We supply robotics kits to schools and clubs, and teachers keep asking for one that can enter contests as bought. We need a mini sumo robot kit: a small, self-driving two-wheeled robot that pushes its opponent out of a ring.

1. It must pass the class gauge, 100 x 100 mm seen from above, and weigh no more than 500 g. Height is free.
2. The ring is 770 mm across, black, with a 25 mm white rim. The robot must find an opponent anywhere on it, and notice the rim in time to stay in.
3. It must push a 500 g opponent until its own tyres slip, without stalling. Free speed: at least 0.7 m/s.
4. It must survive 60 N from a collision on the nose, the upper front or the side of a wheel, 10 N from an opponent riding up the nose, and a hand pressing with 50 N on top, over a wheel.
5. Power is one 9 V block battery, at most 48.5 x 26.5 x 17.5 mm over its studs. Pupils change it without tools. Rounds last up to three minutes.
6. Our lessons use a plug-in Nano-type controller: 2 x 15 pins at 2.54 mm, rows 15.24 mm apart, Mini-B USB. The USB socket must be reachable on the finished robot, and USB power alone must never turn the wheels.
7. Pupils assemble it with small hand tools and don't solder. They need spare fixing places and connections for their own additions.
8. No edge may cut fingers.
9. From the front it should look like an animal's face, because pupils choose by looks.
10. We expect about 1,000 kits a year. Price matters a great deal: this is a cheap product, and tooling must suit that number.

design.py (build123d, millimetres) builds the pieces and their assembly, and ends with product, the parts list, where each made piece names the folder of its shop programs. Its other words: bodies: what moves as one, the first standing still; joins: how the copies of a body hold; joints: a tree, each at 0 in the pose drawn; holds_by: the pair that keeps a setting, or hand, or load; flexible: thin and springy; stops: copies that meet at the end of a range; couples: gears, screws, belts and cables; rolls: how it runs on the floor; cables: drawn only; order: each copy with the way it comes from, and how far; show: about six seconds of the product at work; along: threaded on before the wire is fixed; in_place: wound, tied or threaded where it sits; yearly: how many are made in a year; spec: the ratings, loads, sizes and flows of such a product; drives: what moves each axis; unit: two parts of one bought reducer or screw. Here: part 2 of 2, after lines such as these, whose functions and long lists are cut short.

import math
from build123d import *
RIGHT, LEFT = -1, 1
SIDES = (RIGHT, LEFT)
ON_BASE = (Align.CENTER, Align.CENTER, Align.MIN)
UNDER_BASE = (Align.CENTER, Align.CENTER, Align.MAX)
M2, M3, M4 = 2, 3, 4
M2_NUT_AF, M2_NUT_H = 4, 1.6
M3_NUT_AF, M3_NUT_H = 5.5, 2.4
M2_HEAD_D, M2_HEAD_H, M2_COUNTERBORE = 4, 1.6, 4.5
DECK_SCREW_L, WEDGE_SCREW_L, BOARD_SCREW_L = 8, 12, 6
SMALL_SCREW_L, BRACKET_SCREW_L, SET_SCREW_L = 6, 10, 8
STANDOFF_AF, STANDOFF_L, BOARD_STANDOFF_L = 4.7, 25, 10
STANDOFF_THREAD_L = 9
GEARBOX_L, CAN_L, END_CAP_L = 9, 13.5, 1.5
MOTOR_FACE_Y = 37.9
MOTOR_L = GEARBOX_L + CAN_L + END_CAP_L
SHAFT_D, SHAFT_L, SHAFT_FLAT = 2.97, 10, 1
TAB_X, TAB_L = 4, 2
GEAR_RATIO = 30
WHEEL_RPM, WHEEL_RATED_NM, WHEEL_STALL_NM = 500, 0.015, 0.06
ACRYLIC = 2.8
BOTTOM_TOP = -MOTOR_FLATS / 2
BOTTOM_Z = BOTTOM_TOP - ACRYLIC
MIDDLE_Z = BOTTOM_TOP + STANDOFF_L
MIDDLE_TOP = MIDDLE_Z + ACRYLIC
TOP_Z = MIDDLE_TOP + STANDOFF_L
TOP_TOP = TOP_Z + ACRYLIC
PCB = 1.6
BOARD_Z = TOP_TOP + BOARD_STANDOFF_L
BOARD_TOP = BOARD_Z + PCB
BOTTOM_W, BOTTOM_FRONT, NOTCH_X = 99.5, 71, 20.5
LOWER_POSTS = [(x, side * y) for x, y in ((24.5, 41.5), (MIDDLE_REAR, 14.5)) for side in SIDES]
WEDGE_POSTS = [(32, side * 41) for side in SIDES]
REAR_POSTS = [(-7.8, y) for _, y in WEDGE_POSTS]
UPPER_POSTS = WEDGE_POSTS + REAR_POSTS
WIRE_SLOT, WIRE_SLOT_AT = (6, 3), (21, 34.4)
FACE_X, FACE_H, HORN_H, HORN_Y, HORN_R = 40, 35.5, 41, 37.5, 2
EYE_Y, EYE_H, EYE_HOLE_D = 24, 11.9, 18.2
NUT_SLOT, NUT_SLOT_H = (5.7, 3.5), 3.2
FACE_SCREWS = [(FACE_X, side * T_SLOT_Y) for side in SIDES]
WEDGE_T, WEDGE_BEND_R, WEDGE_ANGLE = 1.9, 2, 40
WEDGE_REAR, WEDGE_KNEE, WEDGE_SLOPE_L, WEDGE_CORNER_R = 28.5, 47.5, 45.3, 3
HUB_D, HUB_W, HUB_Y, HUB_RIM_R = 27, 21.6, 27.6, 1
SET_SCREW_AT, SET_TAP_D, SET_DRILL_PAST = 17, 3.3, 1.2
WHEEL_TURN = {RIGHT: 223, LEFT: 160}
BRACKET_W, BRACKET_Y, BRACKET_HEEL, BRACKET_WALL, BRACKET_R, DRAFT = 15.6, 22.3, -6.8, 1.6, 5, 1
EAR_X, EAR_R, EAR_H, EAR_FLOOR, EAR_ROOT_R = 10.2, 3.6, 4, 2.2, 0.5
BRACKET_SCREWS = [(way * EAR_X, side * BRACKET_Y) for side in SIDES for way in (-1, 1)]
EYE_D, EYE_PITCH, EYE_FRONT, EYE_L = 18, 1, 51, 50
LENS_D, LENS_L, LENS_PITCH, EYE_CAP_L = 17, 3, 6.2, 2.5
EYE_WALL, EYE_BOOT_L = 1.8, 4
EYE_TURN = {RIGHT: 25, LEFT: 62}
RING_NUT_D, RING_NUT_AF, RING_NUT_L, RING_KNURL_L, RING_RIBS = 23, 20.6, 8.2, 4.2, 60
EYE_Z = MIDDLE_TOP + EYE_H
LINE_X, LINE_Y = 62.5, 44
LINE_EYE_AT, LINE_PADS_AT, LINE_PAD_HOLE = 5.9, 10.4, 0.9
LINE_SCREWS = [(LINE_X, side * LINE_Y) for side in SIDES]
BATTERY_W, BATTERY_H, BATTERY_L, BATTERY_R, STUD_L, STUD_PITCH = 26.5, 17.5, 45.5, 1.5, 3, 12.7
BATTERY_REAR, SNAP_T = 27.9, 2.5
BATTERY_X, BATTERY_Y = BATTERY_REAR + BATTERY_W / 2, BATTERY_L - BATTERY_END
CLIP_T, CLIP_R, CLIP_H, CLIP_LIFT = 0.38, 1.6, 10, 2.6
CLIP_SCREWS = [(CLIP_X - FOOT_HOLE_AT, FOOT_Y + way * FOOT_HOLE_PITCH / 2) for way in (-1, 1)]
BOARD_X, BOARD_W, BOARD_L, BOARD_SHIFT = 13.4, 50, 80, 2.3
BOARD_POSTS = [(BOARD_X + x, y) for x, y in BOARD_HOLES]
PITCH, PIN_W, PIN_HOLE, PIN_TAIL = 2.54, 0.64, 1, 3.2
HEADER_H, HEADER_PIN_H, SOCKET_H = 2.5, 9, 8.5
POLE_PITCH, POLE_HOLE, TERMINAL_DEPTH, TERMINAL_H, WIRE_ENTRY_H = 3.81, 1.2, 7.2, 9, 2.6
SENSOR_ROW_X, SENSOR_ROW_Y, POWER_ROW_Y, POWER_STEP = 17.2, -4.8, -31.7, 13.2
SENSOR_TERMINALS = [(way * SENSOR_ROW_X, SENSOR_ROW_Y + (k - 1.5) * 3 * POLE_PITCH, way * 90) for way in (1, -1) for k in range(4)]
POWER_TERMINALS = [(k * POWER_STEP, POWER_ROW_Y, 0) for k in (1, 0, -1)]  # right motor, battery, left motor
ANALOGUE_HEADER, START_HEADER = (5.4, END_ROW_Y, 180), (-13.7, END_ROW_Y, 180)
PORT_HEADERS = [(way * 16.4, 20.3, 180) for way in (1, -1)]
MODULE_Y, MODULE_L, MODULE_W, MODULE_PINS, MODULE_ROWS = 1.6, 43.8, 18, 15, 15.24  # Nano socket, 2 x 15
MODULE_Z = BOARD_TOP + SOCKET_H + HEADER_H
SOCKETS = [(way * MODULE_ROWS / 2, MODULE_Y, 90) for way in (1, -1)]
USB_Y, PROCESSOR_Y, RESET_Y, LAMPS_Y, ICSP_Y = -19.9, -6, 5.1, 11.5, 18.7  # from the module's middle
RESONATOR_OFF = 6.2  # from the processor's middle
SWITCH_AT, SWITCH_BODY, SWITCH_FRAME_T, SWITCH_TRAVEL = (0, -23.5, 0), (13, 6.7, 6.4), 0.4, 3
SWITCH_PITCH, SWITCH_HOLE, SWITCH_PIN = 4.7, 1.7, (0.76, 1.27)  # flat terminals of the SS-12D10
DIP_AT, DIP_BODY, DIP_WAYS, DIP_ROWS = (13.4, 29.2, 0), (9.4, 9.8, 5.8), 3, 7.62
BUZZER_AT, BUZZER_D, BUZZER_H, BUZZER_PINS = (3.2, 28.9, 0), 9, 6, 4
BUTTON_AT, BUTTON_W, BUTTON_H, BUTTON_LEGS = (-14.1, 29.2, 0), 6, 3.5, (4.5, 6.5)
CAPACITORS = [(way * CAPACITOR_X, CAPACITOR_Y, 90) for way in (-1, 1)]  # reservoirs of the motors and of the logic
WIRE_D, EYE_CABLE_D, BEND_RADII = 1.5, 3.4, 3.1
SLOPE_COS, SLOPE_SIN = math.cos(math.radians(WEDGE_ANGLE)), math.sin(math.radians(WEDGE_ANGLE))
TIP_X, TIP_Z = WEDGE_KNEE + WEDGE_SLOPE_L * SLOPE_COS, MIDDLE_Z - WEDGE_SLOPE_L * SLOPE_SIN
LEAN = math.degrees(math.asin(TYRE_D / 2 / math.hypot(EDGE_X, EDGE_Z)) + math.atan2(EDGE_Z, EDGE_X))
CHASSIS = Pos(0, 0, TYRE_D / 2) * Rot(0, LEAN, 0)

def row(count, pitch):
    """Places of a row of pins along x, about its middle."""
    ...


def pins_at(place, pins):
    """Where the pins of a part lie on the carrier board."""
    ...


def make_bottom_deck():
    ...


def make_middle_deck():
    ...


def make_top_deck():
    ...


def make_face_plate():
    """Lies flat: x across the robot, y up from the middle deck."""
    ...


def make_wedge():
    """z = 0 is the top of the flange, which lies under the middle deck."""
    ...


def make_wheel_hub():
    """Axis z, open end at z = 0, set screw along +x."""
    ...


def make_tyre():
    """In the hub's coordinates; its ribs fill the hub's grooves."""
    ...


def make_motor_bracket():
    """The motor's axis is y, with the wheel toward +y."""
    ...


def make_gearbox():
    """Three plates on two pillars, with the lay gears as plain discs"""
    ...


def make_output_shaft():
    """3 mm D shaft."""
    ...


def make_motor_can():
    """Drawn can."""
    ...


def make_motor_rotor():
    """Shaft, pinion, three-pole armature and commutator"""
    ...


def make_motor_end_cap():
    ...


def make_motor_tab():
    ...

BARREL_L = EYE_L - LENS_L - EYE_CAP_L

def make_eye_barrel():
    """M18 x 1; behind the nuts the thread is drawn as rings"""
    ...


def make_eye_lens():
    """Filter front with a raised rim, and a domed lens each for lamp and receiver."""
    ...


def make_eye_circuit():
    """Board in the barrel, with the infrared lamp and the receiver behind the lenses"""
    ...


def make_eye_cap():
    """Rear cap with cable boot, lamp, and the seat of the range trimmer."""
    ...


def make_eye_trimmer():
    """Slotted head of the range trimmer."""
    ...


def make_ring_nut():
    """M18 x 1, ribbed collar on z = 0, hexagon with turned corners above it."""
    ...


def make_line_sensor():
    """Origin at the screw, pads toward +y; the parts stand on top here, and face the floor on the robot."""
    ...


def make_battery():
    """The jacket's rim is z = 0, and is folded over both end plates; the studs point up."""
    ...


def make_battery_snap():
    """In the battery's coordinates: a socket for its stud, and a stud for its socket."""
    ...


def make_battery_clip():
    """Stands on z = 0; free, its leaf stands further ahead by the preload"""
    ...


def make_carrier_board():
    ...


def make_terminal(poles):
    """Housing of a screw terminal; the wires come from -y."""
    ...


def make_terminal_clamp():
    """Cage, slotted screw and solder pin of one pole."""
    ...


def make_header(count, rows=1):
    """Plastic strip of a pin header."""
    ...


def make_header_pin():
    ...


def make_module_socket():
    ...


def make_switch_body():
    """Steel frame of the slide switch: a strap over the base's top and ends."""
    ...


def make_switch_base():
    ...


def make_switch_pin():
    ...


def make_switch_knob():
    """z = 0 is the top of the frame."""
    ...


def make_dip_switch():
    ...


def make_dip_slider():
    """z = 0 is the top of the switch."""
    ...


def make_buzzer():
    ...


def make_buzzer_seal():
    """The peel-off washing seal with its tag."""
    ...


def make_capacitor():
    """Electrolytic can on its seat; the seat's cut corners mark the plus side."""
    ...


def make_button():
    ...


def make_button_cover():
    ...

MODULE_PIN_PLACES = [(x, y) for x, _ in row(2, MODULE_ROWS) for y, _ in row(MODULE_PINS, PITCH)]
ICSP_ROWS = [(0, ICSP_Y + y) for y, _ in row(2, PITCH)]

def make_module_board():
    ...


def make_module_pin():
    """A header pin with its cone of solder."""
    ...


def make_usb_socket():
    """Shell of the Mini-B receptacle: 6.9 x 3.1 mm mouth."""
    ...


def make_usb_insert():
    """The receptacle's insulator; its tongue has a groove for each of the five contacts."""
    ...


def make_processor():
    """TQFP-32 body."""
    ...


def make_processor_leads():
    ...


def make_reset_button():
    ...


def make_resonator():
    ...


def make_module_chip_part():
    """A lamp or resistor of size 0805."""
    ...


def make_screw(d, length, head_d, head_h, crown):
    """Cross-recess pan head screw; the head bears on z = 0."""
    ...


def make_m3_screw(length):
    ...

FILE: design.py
def make_nut(d, across_flats, height):
    with BuildPart() as nut:
        with BuildSketch():
            RegularPolygon(across_flats / 2, 6, major_radius=False)
        extrude(amount=height)
        Hole(d / 2)
    return nut.part


def make_set_screw():
    with BuildPart() as screw:
        Cylinder(M4 / 2, SET_SCREW_L, align=UNDER_BASE)
        chamfer(screw.edges().sort_by(Axis.Z)[0], 0.48)
        with BuildSketch():
            RegularPolygon(1, 6, major_radius=False)
        extrude(amount=-2, mode=Mode.SUBTRACT)
    return screw.part


def make_standoff(length):
    """Hexagon, tapped M3 at both ends."""
    depth = min(STANDOFF_THREAD_L, length / 2)
    with BuildPart() as standoff:
        Cylinder(STANDOFF_AF * 0.58, length, align=ON_BASE)
        chamfer(standoff.edges().filter_by(GeomType.CIRCLE), 0.4)
        with BuildSketch():
            RegularPolygon(STANDOFF_AF / 2, 6, major_radius=False)
        extrude(amount=length, mode=Mode.INTERSECT)
        with Locations((0, 0, 0), (0, 0, length - depth)):
            Cylinder(M3 / 2, depth, align=ON_BASE, mode=Mode.SUBTRACT)
    return standoff.part


# ---------------------------------------------------------------- places


def at(x, y, z, turn=0):
    return CHASSIS * Pos(x, y, z) * Rot(0, 0, turn)


def from_below(x, y, z):
    return at(x, y, z) * Rot(180, 0, 0)


def on_axle(side, y, turn=0):
    """z points outward along the axle."""
    return at(0, side * y, 0) * Rot(-90 * side, 0, 0) * Rot(0, 0, turn)


def motor_at(side, turn=0):
    return on_axle(side, MOTOR_FACE_Y, turn)


def wheel_at(side):
    return on_axle(side, HUB_Y, WHEEL_TURN[side])


def ahead(x, y, z, turn=0):
    """z points ahead, x to the left, y up."""
    return at(x, y, z) * Plane.YZ.location * Rot(0, 0, turn)


def on_board(x, y, turn=0):
    return at(BOARD_X + x, y, BOARD_TOP, turn)


def on_module(x, y, turn=0):
    return at(BOARD_X + x, MODULE_Y + y, MODULE_Z + PCB, turn)


def point(x, y, z):
    return [round(v, 3) for v in at(x, y, z).position]


def way(x, y, z):
    return [round(v, 5) for v in Vector(x, y, z).normalized().rotate(Axis.Y, LEAN)]


if __name__ == "__main__":
    deck_screw, wedge_screw, board_screw = (make_m3_screw(length) for length in (DECK_SCREW_L, WEDGE_SCREW_L, BOARD_SCREW_L))
    small_screw, bracket_screw = (make_screw(M2, length, M2_HEAD_D, M2_HEAD_H, 0.8) for length in (SMALL_SCREW_L, BRACKET_SCREW_L))
    m2_nut, m3_nut, set_screw = make_nut(M2, M2_NUT_AF, M2_NUT_H), make_nut(M3, M3_NUT_AF, M3_NUT_H), make_set_screw()
    standoff, board_standoff = make_standoff(STANDOFF_L), make_standoff(BOARD_STANDOFF_L)
    hub, tyre, bracket = make_wheel_hub(), make_tyre(), make_motor_bracket()
    gearbox, shaft, can, rotor = make_gearbox(), make_output_shaft(), make_motor_can(), make_motor_rotor()
    end_cap, motor_tab = make_motor_end_cap(), make_motor_tab()
    barrel, lens, eye_circuit, eye_cap = make_eye_barrel(), make_eye_lens(), make_eye_circuit(), make_eye_cap()
    trimmer, ring_nut, line_sensor = make_eye_trimmer(), make_ring_nut(), make_line_sensor()
    sensor_terminal, power_terminal, clamp = make_terminal(3), make_terminal(2), make_terminal_clamp()
    switch_pin = make_switch_pin()
    port_header, header_pin, socket, capacitor = make_header(4), make_header_pin(), make_module_socket(), make_capacitor()
    module_strip, module_pin, chip_part, slider = make_header(MODULE_PINS), make_module_pin(), make_module_chip_part(), make_dip_slider()
    battery_place = at(BATTERY_X, BATTERY_Y, BOTTOM_TOP + BATTERY_H / 2) * Rot(-90, 0, 0)

    assembly = Compound(children=[
        at(0, 0, BOTTOM_Z) * make_bottom_deck(),  # Bottom deck-1
        at(0, 0, MIDDLE_Z) * make_middle_deck(),  # Middle deck-1
        at(0, 0, TOP_Z) * make_top_deck(),  # Top deck-1
        ahead(FACE_X - ACRYLIC / 2, 0, MIDDLE_TOP) * make_face_plate(),  # Face plate-1
        at(0, 0, MIDDLE_Z) * make_wedge(),  # Wedge-1
        *[at(x, y, BOTTOM_TOP, 30) * standoff for x, y in LOWER_POSTS],  # Standoff
        *[at(x, y, MIDDLE_TOP) * standoff for x, y in UPPER_POSTS],  # Standoff
        *[at(x, y, TOP_TOP) * board_standoff for x, y in BOARD_POSTS],  # Board standoff
        *[from_below(x, y, BOTTOM_Z) * deck_screw for x, y in LOWER_POSTS],  # Deck screw
        *[from_below(x, y, MIDDLE_Z) * deck_screw for x, y in REAR_POSTS],  # Deck screw
        *[at(x, y, MIDDLE_TOP) * deck_screw for x, y in LOWER_POSTS],  # Deck screw
        *[at(x, y, TOP_TOP) * deck_screw for x, y in UPPER_POSTS],  # Deck screw
        *[from_below(x, y, MIDDLE_Z - WEDGE_T) * wedge_screw for x, y in WEDGE_POSTS + FACE_SCREWS],  # Wedge screw
        *[at(x, y, MIDDLE_TOP + NUT_SLOT_H) * m3_nut for x, y in FACE_SCREWS],  # Face nut
        *[from_below(x, y, TOP_Z) * board_screw for x, y in BOARD_POSTS],  # Board screw
        *[at(x, y, BOARD_TOP) * board_screw for x, y in BOARD_POSTS],  # Board screw
        *[motor_at(side) * gearbox for side in SIDES],  # Gearbox
        *[motor_at(side) * can for side in SIDES],  # Motor can
        *[motor_at(side) * end_cap for side in SIDES],  # Motor end cap
        *[motor_at(side) * Pos(x, 0, -MOTOR_L) * motor_tab for side in SIDES for x in (-TAB_X, TAB_X)],  # Motor tab
        *[motor_at(side) * rotor for side in SIDES],  # Motor rotor
        *[motor_at(side, WHEEL_TURN[side]) * shaft for side in SIDES],  # Output shaft
        *[at(0, side * BRACKET_Y, 0, 90 - 90 * side) * bracket for side in SIDES],  # Motor bracket
        *[from_below(x, y, BOTTOM_Z) * bracket_screw for x, y in BRACKET_SCREWS],  # Bracket screw
        *[at(x, y, BOTTOM_TOP + EAR_FLOOR, 30) * m2_nut for x, y in BRACKET_SCREWS],  # Small nut
        *[wheel_at(side) * hub for side in SIDES],  # Wheel hub
        *[wheel_at(side) * tyre for side in SIDES],  # Tyre
        *[wheel_at(side) * Pos(SHAFT_FLAT + SET_SCREW_L, 0, SET_SCREW_AT) * Rot(0, 90, 0) * set_screw for side in SIDES],  # Set screw
        *[at(LINE_X, side * LINE_Y, BOTTOM_TOP + PCB, 90 - 90 * side) * Rot(180, 0, 0) * line_sensor for side in SIDES],  # Line sensor
        *[from_below(x, y, BOTTOM_Z + M2_HEAD_H) * small_screw for x, y in LINE_SCREWS],  # Small screw
        *[at(x, y, BOTTOM_TOP + PCB) * m2_nut for x, y in LINE_SCREWS],  # Small nut
        battery_place * make_battery(),  # Battery-1
        battery_place * make_battery_snap(),  # Battery snap-1
        at(0, 0, BOTTOM_TOP) * make_battery_clip(),  # Battery clip-1
        *[from_below(x, y, BOTTOM_Z) * small_screw for x, y in CLIP_SCREWS],  # Small screw
        *[at(x, y, BOTTOM_TOP + CLIP_T, 30) * m2_nut for x, y in CLIP_SCREWS],  # Small nut
        *[ahead(EYE_FRONT, side * EYE_Y, EYE_Z) * barrel for side in SIDES],  # Eye barrel
        *[ahead(EYE_FRONT, side * EYE_Y, EYE_Z, side * EYE_TURN[side]) * lens for side in SIDES],  # Eye lens
        *[ahead(EYE_FRONT, side * EYE_Y, EYE_Z, side * EYE_TURN[side]) * eye_circuit for side in SIDES],  # Eye circuit
        *[ahead(EYE_FRONT, side * EYE_Y, EYE_Z) * eye_cap for side in SIDES],  # Eye cap
        *[ahead(EYE_FRONT, side * EYE_Y, EYE_Z) * trimmer for side in SIDES],  # Eye trimmer
        *[ahead(FACE_X + ACRYLIC / 2, side * EYE_Y, EYE_Z, 15) * ring_nut for side in SIDES],  # Ring nut
        *[ahead(FACE_X - ACRYLIC / 2, side * EYE_Y, EYE_Z) * Rot(180, 0, 0) * ring_nut for side in SIDES],  # Ring nut
        at(BOARD_X, 0, BOARD_Z) * make_carrier_board(),  # Carrier board-1
        *[on_board(*place) * sensor_terminal for place in SENSOR_TERMINALS],  # Sensor terminal
        *[on_board(*place) * Pos(*pin) * clamp for place in SENSOR_TERMINALS for pin in row(3, POLE_PITCH)],  # Sensor clamp
        *[on_board(*place) * power_terminal for place in POWER_TERMINALS],  # Power terminal
        *[on_board(*place) * Pos(*pin) * clamp for place in POWER_TERMINALS for pin in row(2, POLE_PITCH)],  # Power clamp
        on_board(*ANALOGUE_HEADER) * make_header(10),  # Analogue header-1
        on_board(*START_HEADER) * make_header(3),  # Start header-1
        *[on_board(*place) * port_header for place in PORT_HEADERS],  # Port header
        *[on_board(*place) * Pos(*pin) * header_pin for place, count in ((ANALOGUE_HEADER, 10), (START_HEADER, 3), *zip(PORT_HEADERS, (4, 4))) for pin in row(count, PITCH)],  # Header pin
        *[on_board(*place) * socket for place in SOCKETS],  # Module socket
        *[on_board(*place) * capacitor for place in CAPACITORS],  # Capacitor
        on_board(*SWITCH_AT) * make_switch_body(),  # Power switch-1
        on_board(*SWITCH_AT) * make_switch_base(),  # Switch base-1
        *[on_board(*SWITCH_AT) * Pos(*pin) * switch_pin for pin in row(3, SWITCH_PITCH)],  # Switch pin
        on_board(*SWITCH_AT) * Pos(-SWITCH_TRAVEL / 2, 0, SWITCH_BODY[2]) * make_switch_knob(),  # Switch knob-1
        on_board(*DIP_AT) * make_dip_switch(),  # Tactic switch-1
        *[on_board(*DIP_AT) * Pos(x, 0, DIP_BODY[2]) * slider for x, _ in row(DIP_WAYS, PITCH)],  # Tactic slider
        on_board(*BUZZER_AT) * make_buzzer(),  # Buzzer-1
        on_board(*BUZZER_AT) * Pos(0, 0, BUZZER_H) * Rot(0, 0, 20) * make_buzzer_seal(),  # Buzzer seal-1
        on_board(*BUTTON_AT) * make_button(),  # Start button-1
        on_board(*BUTTON_AT) * make_button_cover(),  # Button cover-1
        on_module(0, 0) * make_module_board(),  # Module board-1
        *[on_board(*place) * Pos(0, 0, SOCKET_H) * module_strip for place in SOCKETS],  # Module strip
        *[on_module(x, y) * module_pin for x, y in MODULE_PIN_PLACES],  # Module pin
        on_module(0, ICSP_Y) * make_header(3, 2),  # Programming header-1
        *[on_module(x, y) * header_pin for _, y in ICSP_ROWS for x, _ in row(3, PITCH)],  # Programming pin
        on_module(0, USB_Y) * make_usb_socket(),  # USB socket-1
        on_module(0, USB_Y) * make_usb_insert(),  # USB insert-1
        on_module(0, PROCESSOR_Y, 45) * make_processor(),  # Processor-1
        on_module(0, PROCESSOR_Y, 45) * make_processor_leads(),  # Processor leads-1
        on_module(0, PROCESSOR_Y, 45) * Pos(0, RESONATOR_OFF) * make_resonator(),  # Resonator-1
        on_module(0, RESET_Y) * make_reset_button(),  # Reset button-1
        *[on_module(x, LAMPS_Y + y) * chip_part for x, _ in row(4, 2.3) for y in (-2.6, 0.4)],  # Module lamp
    ])


# ---------------------------------------------------------------- cables


def cable(colour, corners, d=WIRE_D):
    """A lead along straight runs between corners, each corner rounded."""
    corners = [Vector(corner) for corner in corners]
    runs = [b - a for a, b in zip(corners, corners[1:])]
    wanted = [0, *(BEND_RADII * d * math.tan(math.radians(a.get_angle(b)) / 2) for a, b in zip(runs, runs[1:])), 0]
    room = [min(1, run.length / (a + b)) for run, a, b in zip(runs, wanted, wanted[1:])]
    cut = [0, *(w * min(a, b) for w, a, b in zip(wanted[1:], room, room[1:])), 0]
    through = []
    for k, run in enumerate(runs):
        ends = [corners[k] + run.normalized() * cut[k], corners[k + 1] - run.normalized() * cut[k + 1]]
        if (ends[1] - ends[0]).length < 0.5:
            ends = ends[1:] if k == len(runs) - 1 else ends[:1]
        through += [["chassis", point(*end), way(*run)] for end in ends]
    return {"d": d, "finish": f"{colour} plastic", "through": through}


ENTRY_Z = BOARD_TOP + WIRE_ENTRY_H
FRONT_POLES = [y for place in SENSOR_TERMINALS[:4] for _, y in pins_at(place, row(3, POLE_PITCH))]
POWER_POLES = [[BOARD_X + x for x, _ in pins_at(place, row(2, POLE_PITCH))] for place in POWER_TERMINALS]
LOOP_X, LOOP_Z, LOOP_LEAN = 40.6, 60.1, 0.15  # the sensor wires curl tightly between the board's front edge and the face plate
UNDER_BOARD_Z, WIRE_STEP = 53.4, 1.7
SHEATH_END = (17, 1.9, 46)
OVER_BATTERY_Z, CROSSING_Z, CROSSING_Y = 14.4, 16.8, -29.5


def front_loop(pole):
    y = FRONT_POLES[pole]
    return [(BOARD_X + SENSOR_ROW_X, y, ENTRY_Z), (LOOP_X, y, ENTRY_Z), (LOOP_X, y - LOOP_LEAN * (y - SENSOR_ROW_Y), LOOP_Z)]


def line_sensor_wires(side):
    """Down past the eye and under the wedge to the pads; the left ones go round by the right, off the battery's way out"""
    wires = []
    for k, colour in enumerate(("black", "red", "yellow")):
        step = side * (k - 1)
        x, y, level = WIRE_SLOT_AT[0] + step * WIRE_STEP, side * WIRE_SLOT_AT[1], CROSSING_Z + (step - 1) * WIRE_STEP
        pad_x, pad_y, knee = LINE_X + step * PITCH, side * (LINE_Y - LINE_PADS_AT), 0.5
        brow = pad_x - (level - knee) * SLOPE_COS / SLOPE_SIN
        if side == RIGHT:
            under_wedge = [(x, y, level), (brow, pad_y, level)]
        else:
            under_wedge = [(x, y, CROSSING_Z), (x, -12, CROSSING_Z), (x, CROSSING_Y, level), (brow, CROSSING_Y, level), (pad_x, CROSSING_Y, knee)]
        wires.append(cable(colour, [
            *front_loop(k if side == RIGHT else 9 + k), (x, side * (21.4 + 1.9 * step), UNDER_BOARD_Z + 0.3 * step), (x, y, 40.5),
            *under_wedge, (pad_x, pad_y, knee), (pad_x, pad_y, BOTTOM_TOP + PCB / 2)]))
    return wires


def eye_cables(side):
    """The sheath loops back between the barrels and rises; its three cores go on to the terminals."""
    x, y, z = SHEATH_END[0], side * SHEATH_END[1], SHEATH_END[2]
    boot = EYE_FRONT - EYE_L - EYE_BOOT_L
    back = boot - BEND_RADII * EYE_CABLE_D
    sheath = cable("black", [(boot, side * EYE_Y, EYE_Z), (back, side * EYE_Y, EYE_Z), (back, y, EYE_Z), (x, y, EYE_Z), (x, y, z)], EYE_CABLE_D)
    cores = [
        cable(colour, [*front_loop(k + (3 if side == RIGHT else 6)), (x + dx, y + dy, UNDER_BOARD_Z - dx), (x + dx, y + dy, z)])
        for k, (colour, dx, dy) in enumerate((("blue", -0.5, -0.8), ("brown", 0.9, 0), ("black", -0.5, 0.8)))]
    return [sheath, *cores]


def power_wire(colour, pole_x, out_y, corners):
    return cable(colour, [(pole_x, POWER_ROW_Y, ENTRY_Z), (pole_x, out_y, ENTRY_Z), *corners])


def motor_drop(side, x, tab_x):
    """From under the board, through both windows, to a motor tab."""
    y, tab_y = side * 8.5, side * (MOTOR_FACE_Y - MOTOR_L - TAB_L / 2)
    return [(x, y, 55.5), (x, y, 17), (tab_x, y, 0), (tab_x, tab_y, 0)]


def battery_drop(x, y, rear_x, snap_x, bight_y):
    """A wide bight over the battery, which lets the snap come out of the bay with it."""
    snap_y, z = BATTERY_Y + STUD_L + SNAP_T / 2, OVER_BATTERY_Z
    bight = [(rear_x, y, z), (rear_x, bight_y, z), (snap_x, bight_y, z)]
    return [(x, y, 55.3), (x, y, z), *bight, (snap_x, snap_y, z), (snap_x, snap_y, BOTTOM_TOP + BATTERY_H - 3)]


def power_wires():
    (right_a, right_b), (minus, plus), (left_a, left_b) = POWER_POLES
    return [
        power_wire("black", right_a, -41.5, [(right_a, -42, 52.6), (12.8, -34, 52.6), *motor_drop(RIGHT, 12.2, -TAB_X)]),
        power_wire("red", right_b, -42, [(right_b, -44.5, 54.3), (17.5, -44.5, 54.3), (17.5, -34, 57.5), *motor_drop(RIGHT, 14.2, TAB_X)]),
        power_wire("black", minus, -41, [(8.3, -41, 55.8), *battery_drop(7.6, -4.6, 30, 40, -20)]),
        power_wire("red", plus, -42, [(11, -42, 56.2), *battery_drop(9.6, -6.5, 28, 42, -22)]),
        power_wire("black", left_a, -41, [(0.5, -41, 55.5), *motor_drop(LEFT, 2.6, -TAB_X)]),
        power_wire("red", left_b, -42, [(5, -42, 55.5), *motor_drop(LEFT, 4.6, TAB_X)]),
    ]


# ---------------------------------------------------------------- product


def copies(piece, first, last=None):
    return [f"{piece}-{k}" for k in range(first, (last or first) + 1)]


def thread(male, d, pitch, start, end):
    return {"male": male, "d": d, "pitch": pitch, "from": [0, 0, start], "to": [0, 0, end]}


def bought(name, finish, material, grams, **more):
    return {"bought": name, "finish": finish, "material": material, "grams": grams, **more}


def m3_screw(length):
    return bought(f"M3x{length} low pan head screw, cross recess", "zinc steel", "steel", round(0.3 + 0.045 * length, 2), threads=[thread(True, M3, 0.5, 0, -length)])


def brass_standoff(length, grams):
    depth = min(STANDOFF_THREAD_L, length / 2)
    ends = [thread(False, M3, 0.5, 0, depth), thread(False, M3, 0.5, length, length - depth)]
    return bought(f"hexagon standoff M3x{length}, tapped at both ends", "brass", "brass", grams, threads=ends)


def put(names, direction, travel):
    return {"put": names, "from": way(*direction), "travel": travel}


def motor_parts(k):
    return [f"{part}-{k}" for part in ("Gearbox", "Motor can", "Motor end cap", "Motor rotor", "Output shaft")] + copies("Motor tab", 2 * k - 1, 2 * k)


def eye_parts(k):
    return [f"{part}-{k}" for part in ("Eye barrel", "Eye lens", "Eye circuit", "Eye cap", "Eye trimmer")]


UP, DOWN, FORE, AFT = (0, 0, 1), (0, 0, -1), (1, 0, 0), (-1, 0, 0)
MID_SLOPE = point((WEDGE_KNEE + TIP_X) / 2, 0, (MIDDLE_Z + TIP_Z) / 2)
WHEELS = [(1, RIGHT, "right"), (2, LEFT, "left")]
GEARMOTOR = "N20 DC motor 6 V 0.15 A with spur gearbox 30:1, 500 rpm"
EYE = "M18 infrared proximity sensor E18-D80NK, 5 V 25 mA, NPN, 800 mm"
MODULE = "Arduino Nano v3 module, 5 V"
SENSOR_TERMINAL, POWER_TERMINAL = (f"screw terminal, {poles} poles, 3.81 mm, 10 A" for poles in (3, 2))
HEADER, SWITCH = "pin header 2.54 mm", "slide switch SS-12D10, 3 A"
DIP, BUZZER, BUTTON = "DIP switch, 3 ways", "buzzer 9 mm, 5 V 25 mA", "tactile switch 6 x 6 mm"
BLACK, TEAL = "black plastic", "#3f9683 plastic"
MODULE_PARTS = [
    "Module board-1", *copies("Module strip", 1, 2), *copies("Module pin", 1, 2 * MODULE_PINS), "Programming header-1",
    *copies("Programming pin", 1, 6), "USB socket-1", "USB insert-1", "Processor-1", "Processor leads-1", "Resonator-1", "Reset button-1", *copies("Module lamp", 1, 8)]
SOLDERED = [
    *copies("Sensor clamp", 1, 24), *copies("Power clamp", 1, 6), *copies("Header pin", 1, 21), *copies("Module socket", 1, 2),
    *copies("Capacitor", 1, 2), *copies("Switch pin", 1, 3), "Tactic switch-1", "Buzzer-1", "Start button-1"]

product = {
    "name": "Mini sumo robot",
    "yearly": 1000,
    "pieces": {
        "Bottom deck": {"folder": "bottom_deck", "material": "acrylic", "finish": BLACK},
        "Middle deck": {"folder": "middle_deck", "material": "acrylic", "finish": BLACK},
        "Top deck": {"folder": "top_deck", "material": "acrylic", "finish": BLACK},
        "Face plate": {"folder": "face_plate", "material": "acrylic", "finish": BLACK},
        "Wedge": {"folder": "wedge", "material": "stainless steel 304", "finish": "stainless steel"},
        "Wheel hub": {"folder": "wheel_hub", "material": "aluminium 6061-T6", "finish": "aluminium"},
        "Tyre": {"folder": "tyre", "material": "silicone", "finish": "black rubber"},
        "Motor bracket": {"folder": "motor_bracket", "material": "ABS", "finish": "white plastic"},
        "Battery clip": {"folder": "battery_clip", "material": "spring steel", "finish": "blackened steel", "flexible": True},
        "Carrier board": {"folder": "carrier_board", "material": "FR4", "finish": "#d42a24 plastic"},
        "Line sensor": {"folder": "line_sensor", "material": "FR4", "finish": "#d42a24 plastic"},
        "Standoff": brass_standoff(STANDOFF_L, 3.1),
        "Board standoff": brass_standoff(BOARD_STANDOFF_L, 1.1),
        "Deck screw": m3_screw(DECK_SCREW_L),
        "Wedge screw": m3_screw(WEDGE_SCREW_L),
        "Board screw": m3_screw(BOARD_SCREW_L),
        "Face nut": {"bought": "ISO4032 M3"},
        "Small screw": {"bought": f"ISO7045 M2x{SMALL_SCREW_L}"},
        "Bracket screw": {"bought": f"ISO7045 M2x{BRACKET_SCREW_L}"},
        "Small nut": {"bought": "ISO4032 M2"},
        "Set screw": {"bought": f"ISO4026 M4x{SET_SCREW_L}"},  # on the shaft's flat, set with medium thread locker
        "Gearbox": bought(GEARMOTOR, "brass", "brass", 3),
        "Motor can": bought(GEARMOTOR, "zinc steel", "steel", 3.4),
        "Motor end cap": bought(GEARMOTOR, BLACK, "PA6", 0.3),
        "Motor tab": bought(GEARMOTOR, "brass", "brass", 0.006),
        "Motor rotor": bought(GEARMOTOR, "copper", "steel", 2),
        "Output shaft": bought(GEARMOTOR, "stainless steel", "steel", 0.9),
        "Battery": bought("9 V alkaline battery 6LR61", "#1c1c1c paint", "steel", 46),
        "Battery snap": bought("9 V battery snap connector", BLACK, "PVC", 2),
        "Eye barrel": bought(EYE, "#f2a014 plastic", "ABS", 4.5, threads=[thread(True, EYE_D, EYE_PITCH, -LENS_L, -LENS_L - BARREL_L)]),
        "Eye lens": bought(EYE, "#4a1f3c plastic", "PC", 0.6),
        "Eye circuit": bought(EYE, "green plastic", "FR4", 2.5),
        "Eye cap": bought(EYE, BLACK, "ABS", 0.9),
        "Eye trimmer": bought(EYE, "brass", "brass", 0.07),
        "Ring nut": bought("plastic ring nut M18x1", BLACK, "PA6", 1.2, threads=[thread(False, EYE_D, EYE_PITCH, 0, RING_NUT_L)]),
        "Sensor terminal": bought(SENSOR_TERMINAL, TEAL, "PA6", 0.5),
        "Sensor clamp": bought(SENSOR_TERMINAL, "nickel", "brass", 0.35),
        "Power terminal": bought(POWER_TERMINAL, TEAL, "PA6", 0.35),
        "Power clamp": bought(POWER_TERMINAL, "nickel", "brass", 0.35),
        "Analogue header": bought(HEADER, BLACK, "PA6", 0.2),
        "Start header": bought(HEADER, BLACK, "PA6", 0.06),
        "Port header": bought(HEADER, BLACK, "PA6", 0.08),
        "Header pin": bought(HEADER, "nickel", "brass", 0.04),

        "Module socket": bought("socket strip 1 x 15, 2.54 mm", BLACK, "PA6", 1.2),
        "Capacitor": bought("electrolytic capacitor 47 uF 16 V, 4 x 5.8", "aluminium", "aluminium", 0.12),
        "Power switch": bought(SWITCH, "nickel", "steel", 0.5),
        "Switch base": bought(SWITCH, BLACK, "PA6", 0.8),
        "Switch pin": bought(SWITCH, "nickel", "brass", 0.07),
        "Switch knob": bought(SWITCH, BLACK, "acetal (POM)", 0.2),
        "Tactic switch": bought(DIP, "#ee4a48 plastic", "PA6", 0.7),
        "Tactic slider": bought(DIP, "white plastic", "PA6", 0.01),
        "Buzzer": bought(BUZZER, BLACK, "ABS", 0.8),
        "Buzzer seal": bought(BUZZER, "white plastic", "PET", 0.01),
        "Start button": bought(BUTTON, BLACK, "PA6", 0.2),
        "Button cover": bought(BUTTON, "nickel", "steel", 0.05),
        "Module board": bought(MODULE, "#2c4f80 plastic", "FR4", 2.9),
        "Module strip": bought(MODULE, BLACK, "PA6", 0.3),
        "Module pin": bought(MODULE, "nickel", "brass", 0.05),
        "Programming header": bought(MODULE, BLACK, "PA6", 0.12),
        "Programming pin": bought(MODULE, "nickel", "brass", 0.04),
        "USB socket": bought(MODULE, "nickel", "steel", 0.7),
        "USB insert": bought(MODULE, BLACK, "PA6", 0.1),
        "Processor": bought(MODULE, "#2e2e30 plastic", "epoxy", 0.12),
        "Processor leads": bought(MODULE, "nickel", "copper", 0.03),
        "Resonator": bought(MODULE, "#b4a8a0 plastic", "ceramic", 0.01),
        "Reset button": bought(MODULE, "#dcdcc8 plastic", "PA6", 0.1),
        "Module lamp": bought(MODULE, "#e4e4dc plastic", "epoxy", 0.01),  # four lamps and their four resistors, drawn alike
    },
    "bodies": {
        "chassis": ["Bottom deck-1"],
        **{f"{name} wheel": [f"{part}-{k}" for part in ("Output shaft", "Wheel hub", "Tyre", "Set screw")] for k, _, name in WHEELS},
        **{f"{name} rotor": [f"Motor rotor-{k}"] for k, _, name in WHEELS},
        "switch knob": ["Switch knob-1"],
    },
    "joins": [
        *[[f"Tyre-{k}", f"Wheel hub-{k}", "overmould"] for k, _, _ in WHEELS],
        *[[part, "Carrier board-1", "solder"] for part in SOLDERED],
        *[[f"Module pin-{k + 1}", f"Module socket-{2 - k // MODULE_PINS}", "press"] for k in range(2 * MODULE_PINS)],
        ["Battery snap-1", "Battery-1", "press"],
        ["Battery snap-1", "Battery clip-1", "snap"],
    ],
    "joints": [
        *[{"name": f"{name} {part}", "type": "hinge", "on": "chassis", "moves": f"{name} {part}", "at": point(0, side * y, 0), "axis": [0, 1, 0]}
          for part, y in (("wheel", MOTOR_FACE_Y), ("rotor", MOTOR_FACE_Y - GEARBOX_L)) for _, side, name in WHEELS],
        {"name": "power", "type": "slide", "on": "chassis", "moves": "switch knob", "at": point(BOARD_X, SWITCH_AT[1], BOARD_TOP + SWITCH_BODY[2]),
         "axis": way(*FORE), "range": [0, SWITCH_TRAVEL], "holds_by": ["Switch knob-1", "Power switch-1"]},
    ],
    "stops": [{"joint": "power", "at": end, "between": ["Switch knob-1", "Power switch-1"]} for end in (0, SWITCH_TRAVEL)],
    "couples": [
        {"follows": f"{name} rotor", "drive": f"{name} wheel", "ratio": GEAR_RATIO, "between": [f"Motor rotor-{k}", f"Output shaft-{k}"], "unit": True}
        for k, _, name in WHEELS],
    "drives": [
        {"joint": f"{name} wheel", "by": [f"Motor can-{k}", f"Motor rotor-{k}"], "rated": WHEEL_RATED_NM, "peak": WHEEL_STALL_NM, "speed": 6 * WHEEL_RPM, "brake": False}
        for k, _, name in WHEELS],
    "rolls": {"along": [1, 0, 0], "wheels": [[f"{name} wheel", f"Tyre-{k}"] for k, _, name in WHEELS]},
    # Supply: 9 V battery, 2 ohm inside when fresh -> battery terminal -> 1.5 A resettable fuse -> slide switch, which is the stop.
    # Motor rail: 9 V behind its own diode -> TB6612 bridge, 1.2 A a side, pulsed to 6 V -> a 0.5 A resettable fuse, black and red wire to each motor.
    # A suppressor across the motor rail takes what the motors give back when they slow down
    # Logic rail: its own diode and reservoir -> step-down converter, 5 V, 0.2 A from 5.1 V on -> module, buzzer, lamps and all sensor terminals.
    # Under 5.4 V there (a tired battery, or USB power with the switch off) a voltage detector holds the bridge in standby.
    # Eyes: blue ground, brown 5 V, black signal to A1 (right) and A2 (left). Line sensors: black ground, red 5 V, yellow signal to A0 (right) and A3 (left).
    "cables": [*power_wires(), *[lead for side in SIDES for lead in line_sensor_wires(side) + eye_cables(side)]],
    "order": [
        {"put": ["Bottom deck-1"]},
        *[put(motor_parts(k), UP, 20) for k, _, _ in WHEELS],
        put(copies("Motor bracket", 1, 2), UP, 20),
        put(copies("Line sensor", 1, 2), UP, 10),
        put(["Battery clip-1"], UP, 15),
        put(copies("Small nut", 1, 8), UP, 15),
        put(copies("Bracket screw", 1, 4) + copies("Small screw", 1, 4), DOWN, 15),
        put(copies("Standoff", 1, 4), UP, 20),
        put(copies("Deck screw", 1, 4), DOWN, 15),
        *[step for k, side, name in WHEELS for step in (
            {"group": f"{name} wheel", "steps": [{"put": [f"Wheel hub-{k}"]}, {"put": [f"Tyre-{k}"], "in_place": "poured"}]},
            put([f"@{name} wheel"], (0, side, 0), 30),
            {"put": [f"Set screw-{k}"], "from": list(wheel_at(side).x_axis.direction), "travel": 20})],
        {"group": "head", "steps": [
            {"put": ["Middle deck-1"]},
            put(["Wedge-1"], DOWN, 20),
            put(copies("Standoff", 5, 8), UP, 20),
            put(copies("Deck screw", 5, 6) + copies("Wedge screw", 1, 2), DOWN, 20),
            put(["Face plate-1"], UP, 30),
            put(copies("Face nut", 1, 2), FORE, 15),
            put(copies("Wedge screw", 3, 4), DOWN, 20),
            *[step for k, _, name in WHEELS for step in (
                {"group": f"{name} eye", "steps": [{"put": eye_parts(k)}, put([f"Ring nut-{k + 2}"], FORE, 30)]},
                put([f"@{name} eye"], AFT, 70))],
            put(copies("Ring nut", 1, 2), FORE, 20),
        ]},
        put(["@head"], UP, 50),
        put(copies("Deck screw", 7, 10), UP, 15),
        {"group": "roof", "steps": [{"put": ["Top deck-1"]}, put(copies("Board standoff", 1, 4), UP, 10), put(copies("Board screw", 1, 4), DOWN, 12)]},
        put(["@roof"], UP, 30),
        put(copies("Deck screw", 11, 14), UP, 20),
        {"group": "controller", "steps": [
            {"put": ["Carrier board-1"]},
            put(copies("Capacitor", 1, 2), UP, 15),
            put(copies("Module socket", 1, 2), UP, 15),
            put(["Start button-1", "Button cover-1"], UP, 15),
            put(["Buzzer-1", "Buzzer seal-1"], UP, 15),
            put(["Tactic switch-1", *copies("Tactic slider", 1, DIP_WAYS)], UP, 15),
            put(["Power switch-1", "Switch base-1", "Switch knob-1", *copies("Switch pin", 1, 3)], UP, 15),
            put(["Analogue header-1", "Start header-1", *copies("Port header", 1, 2), *copies("Header pin", 1, 21)], UP, 15),
            *[put([f"Sensor terminal-{k}", *copies("Sensor clamp", 3 * k - 2, 3 * k)], UP, 15) for k in range(1, len(SENSOR_TERMINALS) + 1)],
            put(copies("Power terminal", 1, 3) + copies("Power clamp", 1, 6), UP, 15),
        ]},
        put(["@controller"], UP, 20),
        put(copies("Board screw", 5, 8), UP, 20),
        put(MODULE_PARTS, UP, 20),
        {"group": "battery", "steps": [{"put": ["Battery-1"]}, put(["Battery snap-1"], (0, LEFT, 0), 10)]},
        put(["@battery"], (0, LEFT, 0), 80),  # to change it, a thumb pushes the clip's tab back, and a finger pushes the battery out from the right
    ],
    "show": [
        {"move": {"power": SWITCH_TRAVEL}, "seconds": 0.6},
        {"move": {"roll": 70}, "seconds": 1.6},
        {"move": {"roll": -60}, "seconds": 1.4},
        {"move": {"roll": 160}, "seconds": 1},
        {"move": {"roll": 0}, "seconds": 1.4},
    ],
    "spec": {
        "grams": 360,
        "size": [98, BOTTOM_W, None],
        "volts": 9,
        "loads": [
            {"on": "Wedge-1", "newtons": 10, "way": [-1, 0, -1], "at": MID_SLOPE},  # a 500 g opponent pushing and riding up
            {"on": "Wedge-1", "newtons": 60, "way": [-1, 0, 0], "at": MID_SLOPE},  # a collision: 0.8 m/s lost in 5 ms
            {"on": "Face plate-1", "newtons": 60, "way": [-1, 0, 0], "at": point(FACE_X + ACRYLIC / 2, 0, EYE_Z)},  # the same, between the eyes
            {"on": "Top deck-1", "newtons": 50, "way": [0, 0, -1], "at": point(*REAR_POSTS[0], TOP_TOP)},  # a hand pressing it down over a wheel
            {"on": "Wheel hub-2", "newtons": 60, "way": [0, -1, 0], "at": point(0, HUB_Y + HUB_W, 0)},  # a collision from the side
        ],
    },
}
